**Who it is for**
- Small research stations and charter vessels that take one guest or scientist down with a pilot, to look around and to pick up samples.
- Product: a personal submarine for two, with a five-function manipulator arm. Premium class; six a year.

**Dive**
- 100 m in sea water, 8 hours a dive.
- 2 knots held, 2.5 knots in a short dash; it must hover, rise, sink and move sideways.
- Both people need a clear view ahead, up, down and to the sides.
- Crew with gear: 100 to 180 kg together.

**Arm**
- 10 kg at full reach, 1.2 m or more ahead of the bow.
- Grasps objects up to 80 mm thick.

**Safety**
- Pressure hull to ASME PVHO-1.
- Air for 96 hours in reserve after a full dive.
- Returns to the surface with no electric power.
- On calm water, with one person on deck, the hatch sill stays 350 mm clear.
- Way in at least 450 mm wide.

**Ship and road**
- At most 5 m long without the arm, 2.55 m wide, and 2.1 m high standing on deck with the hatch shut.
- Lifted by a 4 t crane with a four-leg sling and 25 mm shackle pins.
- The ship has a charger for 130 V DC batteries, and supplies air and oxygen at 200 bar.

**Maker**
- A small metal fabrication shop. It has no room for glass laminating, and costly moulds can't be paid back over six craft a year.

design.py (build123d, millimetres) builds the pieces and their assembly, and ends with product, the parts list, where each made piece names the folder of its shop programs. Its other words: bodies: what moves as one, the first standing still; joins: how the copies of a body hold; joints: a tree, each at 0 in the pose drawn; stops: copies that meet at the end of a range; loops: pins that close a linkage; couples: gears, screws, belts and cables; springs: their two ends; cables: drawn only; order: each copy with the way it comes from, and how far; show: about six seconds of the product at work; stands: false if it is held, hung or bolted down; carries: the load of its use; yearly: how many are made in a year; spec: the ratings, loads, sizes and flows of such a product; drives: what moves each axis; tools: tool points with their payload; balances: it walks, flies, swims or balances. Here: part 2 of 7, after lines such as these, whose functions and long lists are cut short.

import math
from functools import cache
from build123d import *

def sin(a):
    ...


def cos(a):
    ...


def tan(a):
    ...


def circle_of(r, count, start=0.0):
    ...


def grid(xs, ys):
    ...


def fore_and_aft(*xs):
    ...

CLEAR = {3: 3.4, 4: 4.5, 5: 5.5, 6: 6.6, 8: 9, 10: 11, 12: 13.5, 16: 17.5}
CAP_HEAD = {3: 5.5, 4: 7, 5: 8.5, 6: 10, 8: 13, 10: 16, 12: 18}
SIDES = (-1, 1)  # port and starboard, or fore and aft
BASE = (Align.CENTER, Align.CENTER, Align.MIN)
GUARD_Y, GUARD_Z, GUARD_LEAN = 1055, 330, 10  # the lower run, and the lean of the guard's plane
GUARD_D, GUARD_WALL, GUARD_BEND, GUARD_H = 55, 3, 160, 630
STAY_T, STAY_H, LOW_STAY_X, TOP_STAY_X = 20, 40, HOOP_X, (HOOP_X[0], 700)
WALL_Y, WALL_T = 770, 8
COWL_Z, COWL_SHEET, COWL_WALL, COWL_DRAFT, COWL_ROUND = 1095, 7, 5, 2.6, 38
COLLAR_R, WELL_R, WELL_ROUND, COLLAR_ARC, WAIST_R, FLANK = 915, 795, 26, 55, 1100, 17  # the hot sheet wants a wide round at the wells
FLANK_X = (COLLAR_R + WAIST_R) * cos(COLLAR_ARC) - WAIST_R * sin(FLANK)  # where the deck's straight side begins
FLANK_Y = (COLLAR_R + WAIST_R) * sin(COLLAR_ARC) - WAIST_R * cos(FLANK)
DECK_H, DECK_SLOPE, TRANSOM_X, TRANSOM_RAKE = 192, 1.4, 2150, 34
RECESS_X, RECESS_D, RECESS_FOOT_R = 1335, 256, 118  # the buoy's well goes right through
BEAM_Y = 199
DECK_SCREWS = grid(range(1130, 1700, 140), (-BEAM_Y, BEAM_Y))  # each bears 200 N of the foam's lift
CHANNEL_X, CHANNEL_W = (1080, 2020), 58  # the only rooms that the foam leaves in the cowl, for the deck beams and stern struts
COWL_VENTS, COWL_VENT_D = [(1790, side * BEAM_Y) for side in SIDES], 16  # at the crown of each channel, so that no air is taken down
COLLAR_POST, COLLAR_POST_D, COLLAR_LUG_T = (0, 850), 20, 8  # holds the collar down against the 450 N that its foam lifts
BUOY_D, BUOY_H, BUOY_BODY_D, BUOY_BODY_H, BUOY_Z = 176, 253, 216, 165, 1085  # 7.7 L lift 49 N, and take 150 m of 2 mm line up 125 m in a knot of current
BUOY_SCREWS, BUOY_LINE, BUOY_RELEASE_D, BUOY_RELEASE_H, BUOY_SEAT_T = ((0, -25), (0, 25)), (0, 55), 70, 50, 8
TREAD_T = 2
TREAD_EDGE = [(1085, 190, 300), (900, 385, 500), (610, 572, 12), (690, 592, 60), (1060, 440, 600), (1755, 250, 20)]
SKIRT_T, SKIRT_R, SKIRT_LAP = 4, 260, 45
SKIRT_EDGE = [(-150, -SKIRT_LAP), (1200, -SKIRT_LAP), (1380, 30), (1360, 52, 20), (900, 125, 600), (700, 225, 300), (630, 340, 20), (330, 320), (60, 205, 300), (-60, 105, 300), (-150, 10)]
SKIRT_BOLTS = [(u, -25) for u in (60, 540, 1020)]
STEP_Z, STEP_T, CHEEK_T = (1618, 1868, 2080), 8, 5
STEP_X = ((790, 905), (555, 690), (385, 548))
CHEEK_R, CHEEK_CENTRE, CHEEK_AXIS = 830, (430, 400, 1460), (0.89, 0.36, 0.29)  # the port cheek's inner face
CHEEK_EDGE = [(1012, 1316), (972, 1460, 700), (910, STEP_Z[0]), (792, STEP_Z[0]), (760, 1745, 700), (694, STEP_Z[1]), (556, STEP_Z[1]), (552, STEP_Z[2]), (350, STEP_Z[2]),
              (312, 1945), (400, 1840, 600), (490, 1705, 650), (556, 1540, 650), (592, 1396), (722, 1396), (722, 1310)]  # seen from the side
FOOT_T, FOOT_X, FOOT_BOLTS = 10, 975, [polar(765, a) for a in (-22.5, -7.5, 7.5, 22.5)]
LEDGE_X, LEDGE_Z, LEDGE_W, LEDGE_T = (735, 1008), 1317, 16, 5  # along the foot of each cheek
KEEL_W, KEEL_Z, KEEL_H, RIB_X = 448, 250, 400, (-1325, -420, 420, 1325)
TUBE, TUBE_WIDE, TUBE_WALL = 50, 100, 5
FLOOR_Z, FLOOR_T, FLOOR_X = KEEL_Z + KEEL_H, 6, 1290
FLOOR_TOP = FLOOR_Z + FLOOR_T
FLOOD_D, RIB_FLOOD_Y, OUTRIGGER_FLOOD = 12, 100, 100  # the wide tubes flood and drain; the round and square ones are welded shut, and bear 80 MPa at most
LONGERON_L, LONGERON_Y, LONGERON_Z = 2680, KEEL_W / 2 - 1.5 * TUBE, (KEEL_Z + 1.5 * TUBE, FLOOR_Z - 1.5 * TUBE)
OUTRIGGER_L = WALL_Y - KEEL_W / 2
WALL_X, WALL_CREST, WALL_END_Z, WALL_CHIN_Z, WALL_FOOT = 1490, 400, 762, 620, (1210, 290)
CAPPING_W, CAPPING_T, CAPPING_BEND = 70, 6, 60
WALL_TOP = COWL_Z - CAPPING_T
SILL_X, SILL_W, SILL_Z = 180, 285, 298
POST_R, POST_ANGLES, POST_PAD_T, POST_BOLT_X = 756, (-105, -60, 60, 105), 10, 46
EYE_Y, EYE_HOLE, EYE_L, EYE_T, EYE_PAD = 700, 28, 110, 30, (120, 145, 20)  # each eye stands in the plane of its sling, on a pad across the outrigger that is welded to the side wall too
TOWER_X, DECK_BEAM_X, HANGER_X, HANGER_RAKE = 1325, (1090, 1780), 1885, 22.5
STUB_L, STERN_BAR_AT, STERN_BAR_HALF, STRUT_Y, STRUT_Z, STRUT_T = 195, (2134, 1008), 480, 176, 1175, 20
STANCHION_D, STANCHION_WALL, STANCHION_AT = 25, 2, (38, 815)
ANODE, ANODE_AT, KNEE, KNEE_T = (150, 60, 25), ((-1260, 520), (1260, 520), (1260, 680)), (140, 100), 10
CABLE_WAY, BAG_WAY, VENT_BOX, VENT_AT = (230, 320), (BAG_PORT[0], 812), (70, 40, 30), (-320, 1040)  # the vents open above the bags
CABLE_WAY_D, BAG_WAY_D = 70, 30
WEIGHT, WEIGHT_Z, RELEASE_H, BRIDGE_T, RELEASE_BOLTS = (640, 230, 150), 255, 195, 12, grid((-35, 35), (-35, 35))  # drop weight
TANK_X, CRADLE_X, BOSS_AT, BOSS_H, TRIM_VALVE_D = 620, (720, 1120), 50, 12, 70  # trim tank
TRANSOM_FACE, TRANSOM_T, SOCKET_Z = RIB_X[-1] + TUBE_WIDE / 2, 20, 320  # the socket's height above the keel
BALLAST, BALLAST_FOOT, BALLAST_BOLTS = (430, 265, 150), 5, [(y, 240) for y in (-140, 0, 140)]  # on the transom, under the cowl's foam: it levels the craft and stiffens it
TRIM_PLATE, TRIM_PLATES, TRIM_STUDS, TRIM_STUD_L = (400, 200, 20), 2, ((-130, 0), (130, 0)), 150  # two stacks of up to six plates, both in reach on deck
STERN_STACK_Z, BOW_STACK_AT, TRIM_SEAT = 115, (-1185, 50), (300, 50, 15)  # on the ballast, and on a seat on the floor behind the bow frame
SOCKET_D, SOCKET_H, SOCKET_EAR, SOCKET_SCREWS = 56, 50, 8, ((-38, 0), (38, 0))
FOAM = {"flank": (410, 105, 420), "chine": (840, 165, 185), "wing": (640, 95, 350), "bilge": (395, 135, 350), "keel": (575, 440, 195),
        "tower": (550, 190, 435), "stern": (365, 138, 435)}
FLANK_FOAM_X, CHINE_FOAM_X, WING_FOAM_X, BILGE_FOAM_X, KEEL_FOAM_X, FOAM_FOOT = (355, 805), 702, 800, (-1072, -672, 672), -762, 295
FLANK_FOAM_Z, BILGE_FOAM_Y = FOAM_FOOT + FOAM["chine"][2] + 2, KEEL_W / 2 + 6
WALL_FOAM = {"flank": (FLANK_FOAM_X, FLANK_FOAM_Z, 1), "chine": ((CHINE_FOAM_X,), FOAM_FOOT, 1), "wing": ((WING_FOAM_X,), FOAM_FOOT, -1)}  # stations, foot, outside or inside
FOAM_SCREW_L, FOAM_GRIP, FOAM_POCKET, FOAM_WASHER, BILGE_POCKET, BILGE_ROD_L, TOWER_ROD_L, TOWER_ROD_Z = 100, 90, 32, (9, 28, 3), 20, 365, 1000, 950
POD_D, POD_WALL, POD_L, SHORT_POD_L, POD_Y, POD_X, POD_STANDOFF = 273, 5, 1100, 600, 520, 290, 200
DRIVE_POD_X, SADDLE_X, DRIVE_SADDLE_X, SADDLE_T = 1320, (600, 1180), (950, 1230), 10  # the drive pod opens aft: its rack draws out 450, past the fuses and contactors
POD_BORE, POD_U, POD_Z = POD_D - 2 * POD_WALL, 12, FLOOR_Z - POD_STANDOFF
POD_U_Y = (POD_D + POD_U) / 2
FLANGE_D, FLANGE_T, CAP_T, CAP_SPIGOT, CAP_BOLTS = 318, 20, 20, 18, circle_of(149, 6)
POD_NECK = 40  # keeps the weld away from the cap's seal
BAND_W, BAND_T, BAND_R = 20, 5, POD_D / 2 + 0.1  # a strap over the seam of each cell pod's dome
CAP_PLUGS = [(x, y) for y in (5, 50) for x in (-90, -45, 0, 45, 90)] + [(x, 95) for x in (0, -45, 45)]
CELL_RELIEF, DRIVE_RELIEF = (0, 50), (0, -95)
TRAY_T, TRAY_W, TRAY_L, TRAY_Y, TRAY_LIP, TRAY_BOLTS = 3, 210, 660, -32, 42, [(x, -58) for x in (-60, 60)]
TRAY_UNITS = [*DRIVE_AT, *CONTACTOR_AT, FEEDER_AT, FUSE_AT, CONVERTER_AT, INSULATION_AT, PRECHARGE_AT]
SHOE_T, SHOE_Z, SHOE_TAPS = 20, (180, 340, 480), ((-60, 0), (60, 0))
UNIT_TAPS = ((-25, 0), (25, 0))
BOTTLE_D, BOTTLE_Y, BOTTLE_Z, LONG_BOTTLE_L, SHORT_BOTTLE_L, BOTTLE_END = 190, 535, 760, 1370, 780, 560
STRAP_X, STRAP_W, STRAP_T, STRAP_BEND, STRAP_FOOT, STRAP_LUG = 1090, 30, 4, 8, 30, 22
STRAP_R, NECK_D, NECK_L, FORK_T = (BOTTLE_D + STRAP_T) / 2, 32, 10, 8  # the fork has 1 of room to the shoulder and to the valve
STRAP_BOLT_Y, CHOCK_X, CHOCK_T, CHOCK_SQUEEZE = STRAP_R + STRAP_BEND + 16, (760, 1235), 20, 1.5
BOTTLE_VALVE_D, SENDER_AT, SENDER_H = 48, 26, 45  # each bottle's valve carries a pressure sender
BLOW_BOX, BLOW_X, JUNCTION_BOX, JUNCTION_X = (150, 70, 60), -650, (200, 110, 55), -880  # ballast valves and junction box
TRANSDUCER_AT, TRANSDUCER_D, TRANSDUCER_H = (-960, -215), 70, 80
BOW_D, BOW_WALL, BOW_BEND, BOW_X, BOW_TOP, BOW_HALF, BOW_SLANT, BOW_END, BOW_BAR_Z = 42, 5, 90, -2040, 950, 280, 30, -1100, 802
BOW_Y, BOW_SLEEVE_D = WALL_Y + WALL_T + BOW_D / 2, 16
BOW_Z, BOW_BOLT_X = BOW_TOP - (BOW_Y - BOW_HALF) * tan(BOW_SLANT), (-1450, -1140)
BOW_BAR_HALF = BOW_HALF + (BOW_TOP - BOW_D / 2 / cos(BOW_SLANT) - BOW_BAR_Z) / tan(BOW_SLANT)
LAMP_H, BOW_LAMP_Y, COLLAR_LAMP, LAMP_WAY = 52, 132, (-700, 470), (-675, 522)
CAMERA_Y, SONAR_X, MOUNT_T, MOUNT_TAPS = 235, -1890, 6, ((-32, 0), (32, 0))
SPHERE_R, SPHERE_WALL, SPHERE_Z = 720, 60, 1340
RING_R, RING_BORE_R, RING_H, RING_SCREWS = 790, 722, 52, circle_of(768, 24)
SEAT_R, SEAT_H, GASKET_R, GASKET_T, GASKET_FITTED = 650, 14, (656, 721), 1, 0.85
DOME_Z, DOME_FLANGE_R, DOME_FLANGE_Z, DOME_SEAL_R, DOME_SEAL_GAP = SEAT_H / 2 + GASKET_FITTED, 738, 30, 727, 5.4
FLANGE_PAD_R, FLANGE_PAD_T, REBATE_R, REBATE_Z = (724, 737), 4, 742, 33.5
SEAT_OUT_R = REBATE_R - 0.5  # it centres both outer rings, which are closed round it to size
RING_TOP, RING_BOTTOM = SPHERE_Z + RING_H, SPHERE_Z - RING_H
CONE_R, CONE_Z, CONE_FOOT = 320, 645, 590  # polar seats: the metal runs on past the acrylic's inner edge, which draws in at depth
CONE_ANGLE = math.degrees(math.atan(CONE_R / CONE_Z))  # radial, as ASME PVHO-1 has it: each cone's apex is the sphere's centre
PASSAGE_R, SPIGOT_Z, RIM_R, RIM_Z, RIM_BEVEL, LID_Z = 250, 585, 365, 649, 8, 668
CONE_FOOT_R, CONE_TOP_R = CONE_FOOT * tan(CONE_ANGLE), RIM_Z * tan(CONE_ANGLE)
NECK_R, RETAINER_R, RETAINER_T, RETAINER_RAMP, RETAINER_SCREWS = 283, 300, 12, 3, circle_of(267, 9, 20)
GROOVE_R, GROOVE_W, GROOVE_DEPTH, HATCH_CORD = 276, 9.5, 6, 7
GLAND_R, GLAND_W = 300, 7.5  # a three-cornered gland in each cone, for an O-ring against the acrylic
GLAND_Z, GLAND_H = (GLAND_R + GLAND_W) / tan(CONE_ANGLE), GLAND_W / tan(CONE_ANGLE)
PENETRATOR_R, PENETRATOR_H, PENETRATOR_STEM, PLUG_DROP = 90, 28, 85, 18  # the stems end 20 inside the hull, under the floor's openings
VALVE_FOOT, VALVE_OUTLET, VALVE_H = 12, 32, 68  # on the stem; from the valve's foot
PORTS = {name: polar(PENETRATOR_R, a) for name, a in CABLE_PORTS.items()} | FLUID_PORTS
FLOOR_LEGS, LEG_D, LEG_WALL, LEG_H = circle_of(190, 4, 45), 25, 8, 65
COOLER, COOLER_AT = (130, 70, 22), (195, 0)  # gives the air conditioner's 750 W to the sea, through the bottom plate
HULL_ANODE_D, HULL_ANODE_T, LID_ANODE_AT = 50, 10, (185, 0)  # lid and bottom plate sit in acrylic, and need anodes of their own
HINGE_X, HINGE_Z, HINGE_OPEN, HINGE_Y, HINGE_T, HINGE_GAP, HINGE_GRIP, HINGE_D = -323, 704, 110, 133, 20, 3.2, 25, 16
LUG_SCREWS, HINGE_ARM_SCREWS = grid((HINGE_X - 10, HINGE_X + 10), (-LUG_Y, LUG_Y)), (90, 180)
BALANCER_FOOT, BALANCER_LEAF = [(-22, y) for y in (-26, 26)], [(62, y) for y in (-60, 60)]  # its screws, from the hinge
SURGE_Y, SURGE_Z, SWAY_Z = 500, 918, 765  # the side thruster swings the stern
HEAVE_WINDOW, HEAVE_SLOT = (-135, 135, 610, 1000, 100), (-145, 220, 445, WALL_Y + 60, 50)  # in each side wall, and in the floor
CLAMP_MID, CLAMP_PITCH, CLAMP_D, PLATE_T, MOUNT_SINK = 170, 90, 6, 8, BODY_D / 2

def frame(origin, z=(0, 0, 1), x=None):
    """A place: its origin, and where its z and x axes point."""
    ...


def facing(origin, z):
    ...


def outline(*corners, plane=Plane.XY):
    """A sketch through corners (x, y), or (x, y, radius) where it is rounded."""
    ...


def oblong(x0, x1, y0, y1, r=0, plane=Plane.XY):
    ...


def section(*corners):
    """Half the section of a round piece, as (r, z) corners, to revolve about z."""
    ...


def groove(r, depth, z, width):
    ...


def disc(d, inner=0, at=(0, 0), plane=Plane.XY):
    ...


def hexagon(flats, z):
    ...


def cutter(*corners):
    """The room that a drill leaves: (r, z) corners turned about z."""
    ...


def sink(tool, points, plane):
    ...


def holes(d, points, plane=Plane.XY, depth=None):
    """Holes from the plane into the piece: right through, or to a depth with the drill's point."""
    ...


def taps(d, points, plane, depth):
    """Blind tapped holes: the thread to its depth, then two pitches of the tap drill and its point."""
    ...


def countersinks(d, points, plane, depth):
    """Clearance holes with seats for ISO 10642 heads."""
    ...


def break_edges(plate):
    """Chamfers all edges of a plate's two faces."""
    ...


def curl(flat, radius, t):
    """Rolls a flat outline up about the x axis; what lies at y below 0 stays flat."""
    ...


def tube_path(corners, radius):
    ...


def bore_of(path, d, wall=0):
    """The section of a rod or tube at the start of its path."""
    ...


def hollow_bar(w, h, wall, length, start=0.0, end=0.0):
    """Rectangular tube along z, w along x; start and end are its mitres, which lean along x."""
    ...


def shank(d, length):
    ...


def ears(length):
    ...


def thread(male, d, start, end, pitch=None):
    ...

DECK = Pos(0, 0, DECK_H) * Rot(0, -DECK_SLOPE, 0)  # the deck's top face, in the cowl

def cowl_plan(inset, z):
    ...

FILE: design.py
def cowl_body(inset, below=20):
    """The cowl as a solid, inset under its outer face and carried on below its edge."""
    with BuildPart() as body:
        extrude(cowl_plan(inset - below * tan(COWL_DRAFT), -below), 300, taper=COWL_DRAFT)
        split(bisect_by=Plane(DECK).offset(-inset), keep=Keep.BOTTOM)
        split(bisect_by=Plane((TRANSOM_X, 0, 0), z_dir=(sin(TRANSOM_RAKE), 0, cos(TRANSOM_RAKE))).offset(-inset), keep=Keep.BOTTOM)
        crown = [f for f in body.faces().filter_by(GeomType.PLANE) if f.normal_at().Z > 0.5]
        fillet({e for f in crown for e in f.edges() if e.center().Z > 0}, COWL_ROUND - inset)
        for x, r in ((0, WELL_R), (RECESS_X, RECESS_FOOT_R)):
            foot, land = r + inset - below * tan(COWL_DRAFT), DECK_H + 60
            sink(cutter((0, -below), (foot, -below), (foot + (land + below) * tan(COWL_DRAFT), land), (0, land)), [(x, 0)], Plane.XY)
        deck = max((f for f in body.faces().filter_by(GeomType.PLANE) if f.normal_at().Z > 0.99), key=lambda f: f.area)
        fillet([edge for well in deck.inner_wires() for edge in well.edges()], WELL_ROUND - inset)
    return body.part


def skirt_frame(side):
    """A skirt's place in the cowl: its lap lies on the inside of the flank, y runs down and z outboard."""
    out = Vector(sin(FLANK) * cos(COWL_DRAFT), side * cos(FLANK) * cos(COWL_DRAFT), sin(COWL_DRAFT))
    return frame(Vector(FLANK_X, side * FLANK_Y, 0) - out * (COWL_WALL + SKIRT_T), tuple(out), (side * cos(FLANK), -sin(FLANK), 0))


@cache
def make_cowl():
    outer, inner = cowl_body(0), cowl_body(COWL_WALL)
    with BuildPart() as cowl:
        add(outer)
        add(inner, mode=Mode.SUBTRACT)
        split(bisect_by=Plane.XY)
        countersinks(6, DECK_SCREWS, Plane(DECK), 10)
        holes(COWL_VENT_D, COWL_VENTS, Plane(DECK), 15)
        holes(CLEAR[10], [(COLLAR_POST[0], side * COLLAR_POST[1]) for side in SIDES], Plane(DECK), 10)
        holes(CLEAR[6], [(COLLAR_LAMP[0], side * COLLAR_LAMP[1]) for side in SIDES], Plane(DECK), 10)
        holes(10, [(LAMP_WAY[0], side * LAMP_WAY[1]) for side in SIDES], Plane(DECK), 10)
        for side in SIDES:
            holes(CLEAR[5], [(side * u, v) for u, v in SKIRT_BOLTS], Plane(skirt_frame(side)).offset(15), 20)
    return cowl.part


@cache
def cowl_foam():
    """Poured into the upturned cowl up to its edge, over the skirts' laps and nuts. Cores leave the two channels, and pockets for the posts and for the lamps' screws and leads."""
    hollow = cowl_body(COWL_WALL)
    with BuildPart() as foam:
        add(hollow)
        split(bisect_by=Plane.XY)
        for side in SIDES:
            lap = Plane(skirt_frame(side))
            extrude(oblong(*CHANNEL_X, side * BEAM_Y - CHANNEL_W / 2, side * BEAM_Y + CHANNEL_W / 2), 300, mode=Mode.SUBTRACT)
            extrude(outline(*[(side * u, v) for u, v in SKIRT_EDGE[:3]], (side * SKIRT_EDGE[0][0], SKIRT_EDGE[2][1]), plane=lap), 30, dir=lap.z_dir, mode=Mode.SUBTRACT)
            holes(10, [(side * u, v) for u, v in SKIRT_BOLTS], lap.offset(1), 9)
        for d, (x, y) in ((36, COLLAR_LAMP), (24, LAMP_WAY), (34, COLLAR_POST)):
            holes(d, [(x, side * y) for side in SIDES], Plane(DECK))
    return foam.part


COLLAR_POST_L = (COWL_Z + DECK_H - WALL_TOP + COLLAR_POST[0] * sin(DECK_SLOPE)) / cos(DECK_SLOPE) - COWL_WALL


@cache
def make_collar_post():
    with BuildPart() as post:
        extrude(disc(COLLAR_POST_D, plane=Plane.XY.offset(COLLAR_POST_L)), -COLLAR_POST_L - 5)
        split(bisect_by=Plane((0, 0, 0), z_dir=(sin(DECK_SLOPE), 0, cos(DECK_SLOPE))))
        taps(10, [(0, 0)], Plane.XY.offset(COLLAR_POST_L), 22)
    return post.part


@cache
def make_collar_lug():
    with BuildPart() as lug:
        extrude(outline((-22, WALL_Y + WALL_T), (22, WALL_Y + WALL_T), (22, COLLAR_POST[1] + 18, 10), (-22, COLLAR_POST[1] + 18, 10)), COLLAR_LUG_T)
    return lug.part


@cache
def make_deck_tread():
    with BuildPart() as tread:
        extrude(outline(*[(x, -y, r) for x, y, r in TREAD_EDGE], *TREAD_EDGE[::-1]), TREAD_T)
        holes(RECESS_D + 2 * WELL_ROUND, [(RECESS_X, 0)])
        holes(15, DECK_SCREWS)
    return tread.part


def skirt_flat(side):
    return outline(*[(side * u, *rest) for u, *rest in SKIRT_EDGE])


def skirt(side):
    flat, lap = skirt_flat(side), outline(*[(side * u, v) for u, v in (*SKIRT_EDGE[:2], (SKIRT_EDGE[1][0] + (SKIRT_EDGE[2][0] - SKIRT_EDGE[1][0]) * SKIRT_LAP / (SKIRT_LAP + SKIRT_EDGE[2][1]), 0), (SKIRT_EDGE[0][0], 0))])
    with BuildPart() as panel:
        curl(flat, SKIRT_R, SKIRT_T)
        extrude(lap, SKIRT_T)
        holes(CLEAR[5], [(side * u, v) for u, v in SKIRT_BOLTS], Plane.XY.offset(SKIRT_T), 2 * SKIRT_T)
    return panel.part


@cache
def make_port_skirt():
    return skirt(-1)


@cache
def make_starboard_skirt():
    return skirt(1)


def on_cheek(x, z, radius=CHEEK_R):
    """The point of the port cheek's inner face that is seen at x, z from the side."""
    axis = Vector(CHEEK_AXIS).normalized()
    p, q = (Vector(x, 0, z) - Vector(CHEEK_CENTRE)).cross(axis), Vector(0, -1, 0).cross(axis)
    return Vector(x, (p.dot(q) - math.sqrt(p.dot(q) ** 2 - q.dot(q) * (p.dot(p) - radius**2))) / q.dot(q), z)


def cheek_frame(side):
    """A cheek's place: the line that its roll starts from, at its lowest corner."""
    axis, start = Vector(CHEEK_AXIS).normalized(), on_cheek(*CHEEK_EDGE[0])
    inward = (Vector(CHEEK_CENTRE) - start) - axis * (Vector(CHEEK_CENTRE) - start).dot(axis)
    flip = lambda v: (v.X, -side * v.Y, v.Z)
    return frame(flip(start - inward.normalized() * CHEEK_T), flip(inward), flip(axis * side))


def cheek_flat(side):
    local = [(Plane(cheek_frame(-1)).to_local_coords(on_cheek(x, z)), r) for x, z, *r in CHEEK_EDGE]
    return outline(*[(round(-side * p.X, 1), round(math.atan2(p.Y, CHEEK_R + CHEEK_T - p.Z) * (CHEEK_R + CHEEK_T / 2), 1), *r) for p, r in local])


@cache
def make_starboard_cheek():
    flat = cheek_flat(1)
    with BuildPart() as panel:
        curl(flat, CHEEK_R, CHEEK_T)
        break_edges(panel)
    return panel.part


@cache
def make_port_cheek():
    twin = make_starboard_cheek()
    with BuildPart() as panel:
        add(twin)
        mirror(about=Plane.YZ, mode=Mode.REPLACE)
    return panel.part


def between_cheeks(x0, x1, z0, z1):
    """The plan of a level plate that fits between the cheeks."""
    edge = [(x, round(max(on_cheek(x, z).Y for z in (z0, z1)), 1) + 0.1) for x in (x0, (x0 + x1) / 2, x1)]
    with BuildSketch() as plan:
        with BuildLine():
            for side in SIDES:
                ThreePointArc(*[(x, side * y) for x, y in edge])
            for x, y in (edge[0], edge[2]):
                Line((x, y), (x, -y))
        make_face()
    return plan.sketch


def step(k):
    with BuildPart() as tread:
        extrude(between_cheeks(*STEP_X[k], STEP_Z[k] - 2 - STEP_T, STEP_Z[k] - 2), STEP_T)
        break_edges(tread)
    return tread.part


@cache
def make_low_step():
    return step(0)


@cache
def make_middle_step():
    return step(1)


@cache
def make_top_step():
    return step(2)


@cache
def make_step_foot():
    with BuildPart() as foot:
        extrude(between_cheeks(650, FOOT_X, RING_TOP, RING_TOP + FOOT_T), FOOT_T)
        holes(2 * SPHERE_R + 24, [(0, 0)])
        break_edges(foot)
        holes(CLEAR[10], FOOT_BOLTS)
    return foot.part


@cache
def make_cheek_ledge():
    """Drawn for the port cheek, and turned over for the other."""
    root = [(x, round(min(on_cheek(x, z, CHEEK_R + CHEEK_T).Y for z in (LEDGE_Z, LEDGE_Z + LEDGE_T)), 2) - 0.05) for x in (LEDGE_X[0], sum(LEDGE_X) / 2, LEDGE_X[1])]
    with BuildPart() as ledge:
        with BuildSketch():
            with BuildLine():
                for out in (0, LEDGE_W):
                    ThreePointArc(*[(x, y - out) for x, y in root])
                for x, y in root[::2]:
                    Line((x, y), (x, y - LEDGE_W))
            make_face()
        extrude(amount=LEDGE_T, dir=(0, 0, 1))
    return ledge.part


@cache
def buoy():
    """Only its cap shows. The line pays out from a reel in its foot."""
    with BuildPart() as part:
        revolve(section((0, 0), (BUOY_BODY_D / 2, 0, 20), (BUOY_BODY_D / 2, BUOY_BODY_H, 12), (BUOY_D / 2, BUOY_BODY_H), (BUOY_D / 2, BUOY_H, 60), (0, BUOY_H)))
        holes(8, [(0, 0)], Plane.XY.rotated((0, 180, 0)), 16)
    return part.part


@cache
def make_buoy_seat():
    with BuildPart() as seat:
        extrude(oblong(-BUOY_RELEASE_D / 2, BUOY_RELEASE_D / 2, TUBE / 2 - BEAM_Y, BEAM_Y - TUBE / 2), BUOY_SEAT_T)
        extrude(oblong(-CLEAR[8] / 2, BUOY_RELEASE_D, -CLEAR[8] / 2, CLEAR[8] / 2, 4), BUOY_SEAT_T, mode=Mode.SUBTRACT)  # the release slides in from aft
        break_edges(seat)
        holes(CLEAR[8], [BUOY_LINE])
        countersinks(6, BUOY_SCREWS, Plane.XY.offset(BUOY_SEAT_T), BUOY_SEAT_T)
    return seat.part


@cache
def buoy_release():
    """Hangs under the seat; the buoy is screwed onto its stud, and takes it along."""
    top = BUOY_SEAT_T + 14
    with BuildPart() as release:
        revolve(section((0, -BUOY_RELEASE_H), (BUOY_RELEASE_D / 2, -BUOY_RELEASE_H, 4), (BUOY_RELEASE_D / 2, 0), (4, 0), (4, top - 0.6), (3.4, top), (0, top)))
        holes(6, BUOY_SCREWS, Plane.XY, 14)
    return release.part


# ---- Main frame


@cache
def make_rib_bar():
    length = KEEL_W - TUBE
    with BuildPart() as bar:
        add(hollow_bar(TUBE, TUBE_WIDE, TUBE_WALL, length, 45, -45))
        for side in SIDES:
            holes(FLOOD_D, [(0, 0)], facing((-TUBE / 2, 0, length / 2 + side * RIB_FLOOD_Y), (-1, 0, 0)), 2 * TUBE_WALL)
    return bar.part


@cache
def make_rib_post():
    return hollow_bar(TUBE, TUBE_WIDE, TUBE_WALL, KEEL_H - TUBE, 45, -45)


@cache
def make_longeron():
    return hollow_bar(TUBE, TUBE, TUBE_WALL, LONGERON_L)


@cache
def make_tube_cap():
    with BuildPart() as cap:
        extrude(oblong(2 - TUBE / 2, TUBE / 2 - 2, 2 - TUBE / 2, TUBE / 2 - 2, 1.5 * TUBE_WALL - 2), TUBE_WALL)
    return cap.part


@cache
def make_outrigger():
    with BuildPart() as bar:
        add(hollow_bar(TUBE, TUBE_WIDE, TUBE_WALL, OUTRIGGER_L))
        holes(FLOOD_D, [(0, OUTRIGGER_FLOOD)], Plane.YZ)
    return bar.part


@cache
def make_floor_plate():
    with BuildPart() as floor:
        extrude(oblong(-FLOOR_X, FLOOR_X, 0, WALL_Y), FLOOR_T)
        extrude(oblong(BOW_BOLT_X[1] - 30, BOW_BOLT_X[1] + 30, WALL_Y - 45, WALL_Y + 20, 10), FLOOR_T, mode=Mode.SUBTRACT)  # for the bow frame's nut
        holes(300, [(0, 0)])
        extrude(oblong(-360, 0, -115, 115, 40), FLOOR_T, mode=Mode.SUBTRACT)  # a spanner reaches the hull's unions from below
        extrude(oblong(*HEAVE_SLOT), FLOOR_T, mode=Mode.SUBTRACT)
        for end in SIDES:
            extrude(oblong(*sorted((end * (RIB_X[-1] - EYE_PAD[0] / 2 - 10), end * (FLOOR_X + 20))), WALL_Y - EYE_PAD[1] - 10, WALL_Y + 20, 8), FLOOR_T, mode=Mode.SUBTRACT)  # round the lifting eyes' pads
        break_edges(floor)
        holes(CLEAR[12], [(e * x, POD_Y + s * POD_U_Y) for e in SIDES for s in SIDES for x in SADDLE_X] + [(x, POD_U_Y) for x in DRIVE_SADDLE_X])
        holes(CLEAR[8], [(e * STRAP_X, BOTTLE_Y + s * STRAP_BOLT_Y) for e in SIDES for s in SIDES])
        holes(CLEAR[8], [(x, BILGE_FOAM_Y + FOAM["bilge"][1] / 2) for x in BILGE_FOAM_X])
        holes(CLEAR[6], [(x, UNIT_TAPS[1][0]) for x in (BLOW_X, JUNCTION_X)] + [(TRANSDUCER_AT[0] + x, -TRANSDUCER_AT[1]) for x, _ in UNIT_TAPS])
        holes(FLOOD_D + 4, grid(RIB_X[1:3], (RIB_FLOOD_Y, KEEL_W / 2 + OUTRIGGER_FLOOD)))
        holes(CABLE_WAY_D, [(e * CABLE_WAY[0], CABLE_WAY[1]) for e in SIDES])
    return floor.part


@cache
def make_side_wall():
    half = [WALL_FOOT, (WALL_X, WALL_CHIN_Z), (WALL_X, WALL_END_Z), (WALL_CREST, WALL_TOP, CAPPING_BEND - CAPPING_T / 2)]
    with BuildPart() as wall:
        extrude(outline(*half, *[(-x, *rest) for x, *rest in half[::-1]]), WALL_T)
        extrude(oblong(*HEAVE_WINDOW), WALL_T, mode=Mode.SUBTRACT)
        break_edges(wall)
        holes(CLEAR[10], [(e * x, GUARD_Z) for e in SIDES for x in LOW_STAY_X] + [(e * x, GUARD_Z + GUARD_H * cos(GUARD_LEAN)) for e in SIDES for x in TOP_STAY_X])
        holes(CLEAR[10], [(x, BOW_Z) for x in BOW_BOLT_X])
        holes(BAG_WAY_D, [(e * BAG_WAY[0], BAG_WAY[1]) for e in SIDES])  # for the bags' hoses
        holes(CLEAR[6], [(x + dx, z) for x, z in (*ANODE_AT, VENT_AT) for dx, _ in UNIT_TAPS])
        holes(8, [(x, foot + FOAM[name][2] / 2) for name, (xs, foot, _) in WALL_FOAM.items() for x in fore_and_aft(*xs)])
    return wall.part


def capping_corners():
    slope = math.degrees(math.atan2(WALL_TOP - WALL_END_Z, WALL_X - WALL_CREST))
    half = [(WALL_X + CAPPING_T / 2 * sin(slope), WALL_END_Z + CAPPING_T / 2 * cos(slope), 0), (WALL_CREST + CAPPING_T / 2 * tan(slope / 2), WALL_TOP + CAPPING_T / 2, 0)]
    return half + [(-x, y, z) for x, y, z in half[::-1]]


@cache
def make_capping():
    path = tube_path(capping_corners(), CAPPING_BEND)
    with BuildPart() as capping:
        sweep(oblong(-CAPPING_W / 2, CAPPING_W / 2, -CAPPING_T / 2, CAPPING_T / 2, plane=Plane(path @ 0, x_dir=(0, 0, 1), z_dir=path % 0)), path)
    return capping.part


@cache
def make_sill():
    with BuildPart() as sill:
        extrude(outline((-SILL_X, 0), (SILL_X, 0), (SILL_X, SILL_W, 10), (-SILL_X, SILL_W, 10)), WALL_T)
        break_edges(sill)
    return sill.part


@cache
def make_cabin_post():
    return hollow_bar(TUBE, TUBE, TUBE_WALL, RING_BOTTOM - POST_PAD_T - FLOOR_TOP)


@cache
def make_post_pad():
    with BuildPart() as pad:
        extrude(oblong(-POST_BOLT_X - 20, POST_BOLT_X + 20, -TUBE / 2 - 3, TUBE / 2 + 3, 6), POST_PAD_T)
        holes(CLEAR[12], [(s * POST_BOLT_X, 0) for s in SIDES])
    return pad.part


@cache
def make_post_knee():
    """Carries the floor under a front post."""
    with BuildPart() as knee:
        extrude(outline((0, 0), (KNEE[0], 0), (KNEE[0], -15), (15, -KNEE[1]), (0, -KNEE[1])), KNEE_T)
    return knee.part


@cache
def make_lifting_eye():
    with BuildPart() as eye:
        extrude(outline((-EYE_L / 2, 0), (EYE_L / 2, 0), (36, 90, 38), (-36, 90, 38)), EYE_T / 2, both=True)
        holes(EYE_HOLE, [(0, 50)])
    return eye.part


@cache
def make_eye_pad():
    width, length, t = EYE_PAD
    with BuildPart() as pad:
        extrude(outline((-width / 2, WALL_Y), (-width / 2, WALL_Y - length, 15), (width / 2, WALL_Y - length, 15), (width / 2, WALL_Y)), t)
    return pad.part


def under_beam(x):
    """The height of the deck beams' underside."""
    return COWL_Z + DECK_H + x * tan(DECK_SLOPE) - (COWL_WALL + TUBE) / cos(DECK_SLOPE)


HANGER_FOOT = SURGE_Z + TUBE / 2
HANGER_L = (under_beam(HANGER_X) - HANGER_FOOT) / (cos(HANGER_RAKE) + sin(HANGER_RAKE) * tan(DECK_SLOPE))


@cache
def make_tower_post():
    with BuildPart() as post:
        add(hollow_bar(TUBE, TUBE, TUBE_WALL, under_beam(TOWER_X) - FLOOR_Z, 0, DECK_SLOPE))
        holes(CLEAR[8], [(0, TOWER_ROD_Z - FLOOR_Z)], Plane.YZ)
        holes(FLOOD_D, [(0, 15)], Plane.XZ)
    return post.part


@cache
def make_deck_beam():
    with BuildPart() as beam:
        add(hollow_bar(TUBE, TUBE, TUBE_WALL, DECK_BEAM_X[1] - DECK_BEAM_X[0]))
        holes(6, [(0, x - DECK_BEAM_X[0]) for x, y in DECK_SCREWS[::2]], Plane.YZ.offset(TUBE / 2), 12)
    return beam.part


@cache
def make_stern_hanger():
    return hollow_bar(TUBE, TUBE, TUBE_WALL, HANGER_L, -HANGER_RAKE, DECK_SLOPE - HANGER_RAKE)


@cache
def make_thruster_beam():
    return hollow_bar(TUBE, TUBE, TUBE_WALL, 2 * (SURGE_Y - MOUNT_SINK - PLATE_T))


@cache
def make_thruster_stub():
    return hollow_bar(TUBE, TUBE, TUBE_WALL, STUB_L)


@cache
def make_stern_strut():
    face = lambda z: (HANGER_X + TUBE / 2 / cos(HANGER_RAKE) - (z - HANGER_FOOT) * tan(HANGER_RAKE), z)  # the hanger's aft face
    x, z = STERN_BAR_AT
    with BuildPart() as strut:
        extrude(outline(face(STRUT_Z + 28), face(STRUT_Z - 28), (x - 16, z - 10), (x - 1, z + 19)), STRUT_T)
        holes(BOW_D, [STERN_BAR_AT])
        break_edges(strut)
    return strut.part


@cache
def make_stern_bar():
    with BuildPart() as bar:
        extrude(disc(BOW_D, BOW_D - 2 * BOW_WALL), STERN_BAR_HALF, both=True)
    return bar.part


@cache
def make_stanchion():
    with BuildPart() as tube:
        extrude(disc(STANCHION_D, STANCHION_D - 2 * STANCHION_WALL), WALL_TOP - SILL_Z - WALL_T)
    return tube.part


@cache
def make_bridge():
    with BuildPart() as bridge:
        extrude(oblong(-60, 60, -LONGERON_Y - 10, LONGERON_Y + 10, 6), BRIDGE_T)
        break_edges(bridge)
        holes(CLEAR[10], RELEASE_BOLTS)
    return bridge.part


@cache
def make_drop_weight():
    with BuildPart() as weight:
        extrude(oblong(-WEIGHT[0] / 2, WEIGHT[0] / 2, -WEIGHT[1] / 2, WEIGHT[1] / 2, 30), WEIGHT[2])
        break_edges(weight)
        taps(20, [(0, 0)], Plane.XY.offset(WEIGHT[2]), 40)
    return weight.part


@cache
def weight_release():
    """A spring keeps it locked, whatever the electrics do; only oil from the cabin's hand pump opens it, and the safety pin is on that pump."""
    with BuildPart() as release:
        revolve(section((0, -32), (9, -32), (10, -31), (10, 0), (22, 0), (22, 40), (40, 45), (40, RELEASE_H - 25), (0, RELEASE_H - 25)))
        extrude(oblong(-50, 50, -50, 50, 8, Plane.XY.offset(RELEASE_H - 25)), 25)
        holes(10, RELEASE_BOLTS, Plane.XY.offset(RELEASE_H), 20)
    return release.part

@cache
def make_tank_cradle():
    inner, top = LONGERON_Y - TUBE / 2 - 1, LONGERON_Z[0] + TUBE / 2 - POD_Z
    half = [(inner, top - 75), (inner, top), (inner + 36, top), (inner + 36, -40)]
    with BuildPart() as cradle:
        extrude(outline(*half, *[(-y, z) for y, z in half[::-1]]), SADDLE_T)
        holes(POD_D, [(0, 0)])
        break_edges(cradle)
    return cradle.part


@cache
def make_transom():
    with BuildPart() as transom:
        extrude(oblong(8 - KEEL_W / 2, KEEL_W / 2 - 8, 8, KEEL_H - 8, 10), TRANSOM_T)
        break_edges(transom)
        holes(12, BALLAST_BOLTS)
        holes(6, [(x, SOCKET_Z) for x, _ in SOCKET_SCREWS])
    return transom.part


@cache
def make_ballast():
    width, height, t = BALLAST
    with BuildPart() as ballast:
        extrude(oblong(-width / 2, width / 2, BALLAST_FOOT, BALLAST_FOOT + height, 20), t)
        break_edges(ballast)
        holes(CLEAR[12], BALLAST_BOLTS)
        taps(12, [(x, STERN_STACK_Z + y) for x, y in TRIM_STUDS], Plane.XY.offset(t), 20)
    return ballast.part


@cache
def charging_socket():
    with BuildPart() as socket:
        extrude(oblong(-48, 48, -SOCKET_D / 2 - 2, SOCKET_D / 2 + 2, 10), SOCKET_EAR)
        extrude(disc(SOCKET_D), SOCKET_H)
        holes(CLEAR[6], SOCKET_SCREWS)
    return socket.part


@cache
def make_trim_plate():
    width, height, t = TRIM_PLATE
    with BuildPart() as plate:
        extrude(oblong(-width / 2, width / 2, -height / 2, height / 2, 20), t)
        extrude(oblong(-55, 55, height / 2 - 55, height / 2 - 25, 14), t, mode=Mode.SUBTRACT)  # a hand hole
        break_edges(plate)
        holes(CLEAR[12], TRIM_STUDS)
    return plate.part


@cache
def make_trim_seat():
    width, length, t = TRIM_SEAT
    with BuildPart() as seat:
        extrude(oblong(-width / 2, width / 2, -length / 2, length / 2, 10), t)
        break_edges(seat)
        holes(12, TRIM_STUDS)
    return seat.part


@cache
def foam_block(name):
    """Its back is at -y. Sold cut and drilled."""
    length, t, height = FOAM[name]
    with BuildPart() as block:
        Box(length, t, height, align=BASE)
        if name in WALL_FOAM:
            holes(CLEAR[8], [(0, height / 2)], Plane.XZ)
            extrude(disc(FOAM_POCKET, at=(0, height / 2), plane=Plane.XZ.offset(-t / 2)), t - FOAM_GRIP, mode=Mode.SUBTRACT)
        elif name == "bilge":
            holes(CLEAR[8], [(0, 0)])
            extrude(disc(FOAM_POCKET), BILGE_POCKET, mode=Mode.SUBTRACT)
        elif name in ("tower", "stern"):
            holes(CLEAR[8], [((TUBE - t) / 2, TOWER_ROD_Z - FLOOR_TOP)], Plane.YZ)
    return block.part


@cache
def transducer():
    r = TRANSDUCER_D / 2
    with BuildPart() as part:
        revolve(section((0, 0), (r, 0), (r, 50), (r - 8, 52), (r - 8, TRANSDUCER_H, 18), (0, TRANSDUCER_H)))
        holes(6, UNIT_TAPS, Plane.XY.rotated((0, 180, 0)), 12)
    return part.part


# ---- Pods


@cache
def make_saddle():
    with BuildPart() as saddle:
        extrude(oblong(-115, 115, 100, POD_STANDOFF), SADDLE_T)
        holes(POD_D, [(0, 0)])
    return saddle.part


def pod_tube(length):
    with BuildPart() as tube:
        extrude(disc(POD_D, POD_BORE), length)
    return tube.part


@cache
def make_pod_tube():
    return pod_tube(POD_L - POD_NECK)


@cache
def make_short_pod_tube():
    return pod_tube(SHORT_POD_L - POD_NECK)


@cache
def make_tank_tube():
    with BuildPart() as tube:
        add(pod_tube(SHORT_POD_L))
        holes(25, [(0, 0)], facing((0, -POD_D / 2, BOSS_AT), (0, -1, 0)), 2 * POD_WALL)
    return tube.part


@cache
def weld_socket():
    with BuildPart() as socket:
        revolve(section((10, -POD_WALL), (12.45, -POD_WALL), (12.45, 0), (16, 0), (16, BOSS_H), (10, BOSS_H)))
    return socket.part


@cache
def trim_valve():
    """Water passes at its foot. Air comes and goes by the standpipe, and the valve block vents it to the risers, 450 above the tank."""
    with BuildPart() as valve:
        revolve(section((0, -POD_D), (4, -POD_D), (4, -16), (9.4, -16), (10, -15.4), (10, 0), (TRIM_VALVE_D / 2, 0), (TRIM_VALVE_D / 2, 40, 4), (0, 40)))
    return valve.part


@cache
def make_pod_dome():
    with BuildPart() as dome:
        Sphere(POD_D / 2)
        Sphere(POD_BORE / 2, mode=Mode.SUBTRACT)
        split(bisect_by=Plane.XY)
    return dome.part


@cache
def make_seam_band():
    with BuildPart() as band:
        extrude(disc(2 * (BAND_R + BAND_T), 2 * BAND_R), BAND_W / 2, both=True)
    return band.part


FLANGE_SECTION = [(POD_BORE / 2, POD_NECK), (POD_D / 2, POD_NECK), (POD_D / 2, 16), (POD_D / 2 + 3, 0), (FLANGE_D / 2 - 1, 0), (FLANGE_D / 2, -1), (FLANGE_D / 2, 1 - FLANGE_T), (FLANGE_D / 2 - 1, -FLANGE_T), (POD_BORE / 2 + 1, -FLANGE_T), (POD_BORE / 2, 2.5 - FLANGE_T)]
SPIGOT_R, CAP_CORD = POD_BORE / 2 - 0.12, 4
CAP_SECTION = [(0, -CAP_T), (FLANGE_D / 2 - 2, -CAP_T), (FLANGE_D / 2, 2 - CAP_T), (FLANGE_D / 2, -1), (FLANGE_D / 2 - 1, 0), (SPIGOT_R, 0), (SPIGOT_R, 7), (SPIGOT_R - 3.1, 7), (SPIGOT_R - 3.1, 12.5), (SPIGOT_R, 12.5),
               (SPIGOT_R, CAP_SPIGOT - 1), (SPIGOT_R - 1, CAP_SPIGOT), (0, CAP_SPIGOT)]


@cache
def make_pod_flange():
    with BuildPart() as flange:
        revolve(section(*FLANGE_SECTION))
        holes(8, CAP_BOLTS)
    return flange.part


def pod_cap(plugs):
    with BuildPart() as cap:
        revolve(section(*CAP_SECTION))
        holes(CLEAR[8], CAP_BOLTS)
        holes(16, plugs)
        taps(6, TRAY_BOLTS, Plane.XY.offset(CAP_SPIGOT), 14)
    return cap.part


@cache
def make_cell_pod_cap():
    return pod_cap([(0, 0), CELL_RELIEF])


@cache
def make_drive_pod_cap():
    return pod_cap([*CAP_PLUGS, DRIVE_RELIEF])


@cache
def make_drive_tray():
    with BuildPart() as tray:
        extrude(outline((TRAY_Y, 0, 2 * TRAY_T), (TRAY_Y, TRAY_L), (TRAY_Y - TRAY_T, TRAY_L), (TRAY_Y - TRAY_T, TRAY_T, TRAY_T), (TRAY_Y - TRAY_LIP, TRAY_T), (TRAY_Y - TRAY_LIP, 0), plane=Plane.YZ), TRAY_W / 2, both=True)
        holes(CLEAR[6], TRAY_BOLTS, Plane.XY.offset(TRAY_T), 2 * TRAY_T)
        holes(CLEAR[4], [(x + dx, z) for x, z in TRAY_UNITS for dx, _ in UNIT_TAPS], Plane.XZ)
        countersinks(4, [(x, -z - SHOE_T / 2) for z in SHOE_Z for x, _ in SHOE_TAPS], facing((0, TRAY_Y, 0), (0, 1, 0)), TRAY_T)
    return tray.part


@cache
def make_tray_shoe():
    """Props the tray, and leads its heat through paste into the pod's wall."""
    with BuildPart() as shoe:
        extrude(disc(POD_BORE - 0.4), SHOE_T)
        extrude(oblong(-TRAY_W / 2, TRAY_W / 2, -POD_D, TRAY_Y - TRAY_T), SHOE_T, mode=Mode.INTERSECT)
        taps(4, SHOE_TAPS, facing((0, TRAY_Y - TRAY_T, SHOE_T / 2), (0, 1, 0)), 11)
    return shoe.part


MODULE_R, MODULE_RINGS, MODULE_END = POD_BORE / 2 - 2, (80, POD_L - 80), POD_L + FLANGE_T - CAP_SPIGOT
MODULE_NOSE, MODULE_PAD = (55, 110), (50, 25)  # the dome squeezes the pad by 3.5, which takes up a welded pod's 2 mm of scatter


@cache
def cell_module():
    """Pressed against the cap by a rubber pad in the dome, centred by two rubber rings, and kept from turning by the heads of two screws in the cap.
    A flute under the rings and across its face lets air past as it goes in, and leads gas to the relief valve."""
    end, (r, nose) = MODULE_END, MODULE_NOSE
    with BuildPart() as module:
        revolve(section((30, 0), (MODULE_R, 0, 10), *[c for z in MODULE_RINGS for c in groove(MODULE_R, 5, z, 8.5)], (MODULE_R, end), (r, end + nose), (0, end + nose), (0, 20), (30, 20)))
        holes(CAP_HEAD[6] + 0.6, TRAY_BOLTS, Plane.XY.rotated((0, 180, 0)), 8)
        extrude(outline((0, 0), (POD_D, 0), (POD_D, end + 40), (MODULE_R - 14, end + 40), (MODULE_R - 14, 10), (0, 10), plane=Plane.YZ), 8, both=True, mode=Mode.SUBTRACT)
    return module.part


@cache
def module_pad():
    d, height = MODULE_PAD
    with BuildPart() as pad:
        revolve(section((0, 0), (d / 2, 0), (d / 2, height, 14), (0, height)))
    return pad.part


@cache
def pod_relief_valve():
    with BuildPart() as valve:
        revolve(section((0, -14), (7.4, -14), (8, -13.4), (8, 0), (10, 0), (10, 18, 2), (4, 18), (4, 22), (0, 22)))
        extrude(hexagon(22, 0), 7)
    return valve.part


@cache
def connector():
    with BuildPart() as part:
        revolve(section((0, -14), (7.4, -14), (8, -13.4), (8, 0), (9, 0), (9, 22), (10.5, 22), (10.5, 36), (6, 44), (0, 44)))
        extrude(hexagon(22, 0), 7)
    return part.part


@cache
def u_bolt(bore, d, leg):
    """Round a pipe on the z axis; its legs point to +y."""
    r = (bore + d) / 2
    path = Wire([Edge.make_line((r, leg), (r, 0)), Edge.make_three_point_arc((r, 0), (0, -r), (-r, 0)), Edge.make_line((-r, 0), (-r, leg))])
    with BuildPart() as bolt:
        sweep(bore_of(path, d), path)
    return bolt.part


def u_threads(bore, d, leg):
    return [thread(True, d, (s * (bore + d) / 2, leg - 3.5 * d, 0), (s * (bore + d) / 2, leg, 0)) for s in SIDES]


# ---- Gas bottles


@cache
def bottle(length):
    r = BOTTLE_VALVE_D / 2
    with BuildPart() as part:
        revolve(section((0, 0), (BOTTLE_D / 2, 0, 70), (BOTTLE_D / 2, length, 70), (NECK_D / 2, length), (NECK_D / 2, length + NECK_L), (r, length + NECK_L), (r, length + 42, 4), (0, length + 42)))
        holes(10, [(0, 0)], facing((r, 0, length + SENDER_AT), (1, 0, 0)), 12)
    return part.part


@cache
def pressure_sender():
    with BuildPart() as sender:
        revolve(section((0, 0), (5, 0), *shank(10, 9)))
        revolve(section((0, 0), (9, 0), (9, SENDER_H - 12), (5, SENDER_H - 10), (5, SENDER_H), (0, SENDER_H)))
        extrude(hexagon(19, 0), 8)
    return sender.part


STRAP_ARC = math.degrees(math.acos((STRAP_T / 2 + STRAP_BEND) / (STRAP_R + STRAP_BEND)))
STRAP_DROP = BOTTLE_Z - FLOOR_TOP - STRAP_T / 2
STRAP_NECK = (STRAP_R + STRAP_BEND) * sin(STRAP_ARC)


def strap_path():
    with BuildLine() as line:
        foot = Line((STRAP_R + STRAP_BEND + STRAP_FOOT, -STRAP_DROP), (STRAP_R + STRAP_BEND, -STRAP_DROP))
        heel = JernArc(foot @ 1, foot % 1, STRAP_BEND, -90)
        leg = Line(heel @ 1, (STRAP_R, 0))
        back = JernArc(leg @ 1, leg % 1, STRAP_R, STRAP_ARC)
        neck = JernArc(back @ 1, back % 1, STRAP_BEND, -STRAP_ARC)
        Line(neck @ 1, neck @ 1 + (0, STRAP_LUG))
    return line.wire()


@cache
def make_bottle_strap():
    path = strap_path()
    with BuildPart() as strap:
        sweep(oblong(-STRAP_W / 2, STRAP_W / 2, -STRAP_T / 2, STRAP_T / 2, plane=Plane(path @ 0, x_dir=(0, 0, 1), z_dir=path % 0)), path)
        holes(CLEAR[8], [(STRAP_BOLT_Y, 0)], Plane.XZ)
        holes(CLEAR[6], [(STRAP_NECK + 12, 0)], Plane.YZ)
    return strap.part


@cache
def make_neck_fork():
    """Takes a bottle's neck, between its shoulder and its valve."""
    foot, slot = FLOOR_TOP - BOTTLE_Z, NECK_D / 2 + 0.5
    with BuildPart() as fork:
        extrude(outline((-45, foot), (45, foot), (32, 20, 5), (slot, 20), (slot, -slot, 15), (-slot, -slot, 15), (-slot, 20), (-32, 20, 5)), FORK_T)
    return fork.part


@cache
def make_bottle_chock():
    with BuildPart() as chock:
        extrude(oblong(-75, 75, FLOOR_TOP - BOTTLE_Z, -70), CHOCK_T)
        holes(BOTTLE_D, [(0, CHOCK_SQUEEZE)])
    return chock.part


# ---- Bow frame

BOW_CORNERS = [(x, side * y, z) for side in SIDES for x, y, z in [(BOW_END, BOW_Y, BOW_Z), (BOW_X, BOW_Y, BOW_Z), (BOW_X, BOW_HALF, BOW_TOP)][::-side]]


@cache
def make_bow_hoop():
    path = tube_path(BOW_CORNERS, BOW_BEND)
    with BuildPart() as hoop:
        sweep(bore_of(path, BOW_D, BOW_WALL), path)
        holes(BOW_SLEEVE_D, [(x, BOW_Z) for x in BOW_BOLT_X], Plane.XZ)
    return hoop.part


@cache
def make_bow_bar():
    lean = 90 - BOW_SLANT
    with BuildPart() as bar:
        extrude(disc(BOW_D, BOW_D - 2 * BOW_WALL), BOW_BAR_HALF + 50, both=True)
        for side in SIDES:
            split(bisect_by=Plane((0, 0, side * BOW_BAR_HALF), z_dir=(-sin(lean), 0, -side * cos(lean))))
        holes(CLEAR[6], [(0, side * BOW_LAMP_Y) for side in SIDES], Plane.YZ)
    return bar.part


@cache
def make_camera_pad():
    with BuildPart() as pad:
        extrude(oblong(-45, 45, -35, 35, 10), MOUNT_T)
        holes(CLEAR[6], MOUNT_TAPS)
    return pad.part


@cache
def make_sonar_bracket():
    with BuildPart() as bracket:
        extrude(oblong(BOW_X - SONAR_X - 15, 55, -55, 55, 12), MOUNT_T)
        holes(CLEAR[6], MOUNT_TAPS)
    return bracket.part


@cache
def lamp():
    """Shines toward -x; stands on its swivel foot."""
    with BuildPart() as part:
        revolve(outline((-72, 0), (-72, 31), (-76, 31), (-76, 37), (-42, 37), (-22, 21), (42, 21, 5), (42, 0), plane=Plane.XY.offset(LAMP_H)), Axis((0, 0, LAMP_H), (1, 0, 0)))
        extrude(disc(20), LAMP_H - 15)
        holes(6, [(0, 0)], Plane.XY.rotated((0, 180, 0)), 16)
    return part.part


@cache
def pan_and_tilt():
    with BuildPart() as head:
        revolve(section((0, 0), (42, 0), (42, 10), (36, 12), (36, 85), (0, 85)))
        extrude(disc(80, at=(0, 98), plane=Plane.XZ), 62, both=True)
        holes(6, MOUNT_TAPS, Plane.XY.rotated((0, 180, 0)), 9)
    return head.part


@cache
def camera():
    """With the bracket and the tilt hub that it is sold with."""
    with BuildPart() as part:
        revolve(outline((-83, 0), (-83, 22, 5), (-76, 23), (-76, 30), (-90, 34), (-90, 40), (-40, 40), (-38, 36), (95, 36, 8), (95, 9), (112, 9), (112, 0), plane=Plane.XY.offset(196)), Axis((0, 0, 196), (1, 0, 0)))
        extrude(oblong(-72, 50, 142, 244, 6, Plane.YZ.offset(5)), 18)
        extrude(oblong(-16, 23, 98, 150, plane=Plane.XZ.offset(62)), 10)
        extrude(disc(72, at=(0, 98), plane=Plane.XZ.offset(62)), 16)
        extrude(disc(56, 20, at=(0, 98), plane=Plane.XZ.offset(78)), -3, mode=Mode.SUBTRACT)
        for x, z in circle_of(19, 4, 45):
            extrude(disc(7, at=(x, 98 + z), plane=Plane.XZ.offset(75)), 4)  # the hub's screws
    return part.part


@cache
def sonar():
    with BuildPart() as part:
        revolve(section((0, 0), (50, 0), (50, 110), (47, 112), (47, 205), (10, 222), (0, 222)))
        holes(6, MOUNT_TAPS, Plane.XY.rotated((0, 180, 0)), 12)
    return part.part


# ---- Cabin


@cache
def hemisphere():
    with BuildPart() as dome:
        Sphere(SPHERE_R)
        Sphere(SPHERE_R - SPHERE_WALL, mode=Mode.SUBTRACT)
        split(bisect_by=Plane.XY.offset(DOME_Z))
        extrude(disc(2 * DOME_FLANGE_R, 2 * SPHERE_R - SPHERE_WALL, plane=Plane.XY.offset(DOME_Z)), DOME_FLANGE_Z - DOME_Z)
        extrude(disc(2 * DOME_SEAL_R + GROOVE_W, 2 * DOME_SEAL_R - GROOVE_W), SEAT_H / 2 + DOME_SEAL_GAP, mode=Mode.SUBTRACT)
        revolve(section((0, 0), (SPHERE_R * tan(CONE_ANGLE), SPHERE_R), (0, SPHERE_R)), mode=Mode.SUBTRACT)
    return dome.part


@cache
def make_seat_ring():
    with BuildPart() as seat:
        extrude(disc(2 * SEAT_OUT_R, 2 * SEAT_R), SEAT_H)
    return seat.part


UPPER_RING_SECTION = [(REBATE_R, 0), (RING_R, 0), (RING_R, RING_H), (RING_BORE_R, RING_H), (RING_BORE_R, REBATE_Z), (REBATE_R, REBATE_Z)]
LOWER_RING_SECTION = [(r, RING_H - z) for r, z in UPPER_RING_SECTION[::-1]]


@cache
def make_upper_ring():
    with BuildPart() as flange:
        revolve(section(*UPPER_RING_SECTION))
        countersinks(10, RING_SCREWS, Plane.XY.offset(RING_H), RING_H)
        taps(10, FOOT_BOLTS, Plane.XY.offset(RING_H), 24)
    return flange.part


@cache
def make_lower_ring():
    with BuildPart() as flange:
        revolve(section(*LOWER_RING_SECTION))
        taps(10, RING_SCREWS, Plane.XY.offset(RING_H), 22)
        for a in POST_ANGLES:
            taps(12, [(POST_R, s * POST_BOLT_X) for s in SIDES], Plane(Rot(0, 0, a) * Rot(180, 0, 0)), 24)
    return flange.part


@cache
def make_equator_gasket():
    with BuildPart() as gasket:
        extrude(disc(2 * GASKET_R[1], 2 * GASKET_R[0]), GASKET_T)
    return gasket.part


@cache
def make_flange_pad():
    with BuildPart() as pad:
        extrude(disc(2 * FLANGE_PAD_R[1], 2 * FLANGE_PAD_R[0]), FLANGE_PAD_T)
    return pad.part


CONE_SECTION = [(NECK_R, SPIGOT_Z), (NECK_R, CONE_FOOT), (CONE_FOOT_R, CONE_FOOT), (GLAND_R, GLAND_Z - GLAND_H), (GLAND_R, GLAND_Z), (GLAND_R + GLAND_W, GLAND_Z), (CONE_TOP_R, RIM_Z)]
SPIGOT_FACE = Plane(Pos(0, 0, SPIGOT_Z) * Rot(180, 0, 0))


def unit_spots(at, turn=0, points=UNIT_TAPS):
    return [(at[0] + x * cos(turn) - y * sin(turn), at[1] + x * sin(turn) + y * cos(turn)) for x, y in points]


COOLER_SCREWS = unit_spots(COOLER_AT, 90, ears(COOLER[0]))


@cache
def make_hatch_ring():
    with BuildPart() as seat:
        revolve(section((PASSAGE_R, SPIGOT_Z), *CONE_SECTION, (RIM_R, RIM_Z), (RIM_R, LID_Z - RIM_BEVEL), (RIM_R - RIM_BEVEL, LID_Z), (PASSAGE_R, LID_Z)))
        extrude(disc(2 * (GROOVE_R + GROOVE_W / 2), 2 * (GROOVE_R - GROOVE_W / 2), plane=Plane.XY.offset(LID_Z)), -GROOVE_DEPTH, mode=Mode.SUBTRACT)
        taps(8, RETAINER_SCREWS, SPIGOT_FACE, 18)
        for d, points in ((8, [(HINGE_X + x, y) for x, y in BALANCER_FOOT]), (6, LUG_SCREWS)):
            countersinks(d, points, Plane(Pos(0, 0, RIM_Z) * Rot(180, 0, 0)), LID_Z - RIM_Z)
    return seat.part


@cache
def make_bottom_plate():
    with BuildPart() as plate:
        revolve(section((0, SPIGOT_Z), *CONE_SECTION, (CONE_TOP_R, RIM_Z + 1), (0, RIM_Z + 1)))
        taps(8, RETAINER_SCREWS + FLOOR_LEGS, SPIGOT_FACE, 24)
        taps(5, COOLER_SCREWS, SPIGOT_FACE, 10)
        taps(6, [(0, 0)], Plane.XY.offset(RIM_Z + 1), 13)
        holes(14.5, PORTS.values())
        sink(cutter((0, 0), (8, 0), (8, -18), (0, -18)), PORTS.values(), Plane.XY.offset(RIM_Z + 1))  # M16 x 1.5
    return plate.part


@cache
def hull_penetrator():
    """Its stem passes right through the plate, to a plug or a tube union that a hand reaches from the cabin."""
    with BuildPart() as part:
        revolve(section((0, -PENETRATOR_STEM), (6.4, -PENETRATOR_STEM), (7, 1 - PENETRATOR_STEM), (7, -14), (8, -13), (8, 0), (10.5, 0), (10.5, PENETRATOR_H, 2), (0, PENETRATOR_H)))
        extrude(hexagon(22, 0), 7)
    return part.part


@cache
def hull_valve():
    with BuildPart() as valve:
        revolve(section((0, 0), (10, 0), (10, 42), (4, 44), (4, VALVE_H - 14), (14, VALVE_H - 12), (14, VALVE_H, 4), (0, VALVE_H)))
        extrude(hexagon(19, 0), VALVE_FOOT)
        extrude(disc(11, at=(0, VALVE_OUTLET), plane=Plane.YZ), -16)  # its union
        extrude(disc(14), VALVE_FOOT + 2, mode=Mode.SUBTRACT)
    return valve.part


@cache
def hull_anode():
    with BuildPart() as anode:
        revolve(section((0, 0), (HULL_ANODE_D / 2, 0), (HULL_ANODE_D / 2, HULL_ANODE_T, 5), (0, HULL_ANODE_T)))
        countersinks(6, [(0, 0)], Plane.XY.offset(HULL_ANODE_T), HULL_ANODE_T)
    return anode.part


RAMP_R = PASSAGE_R + RETAINER_RAMP * tan(60)
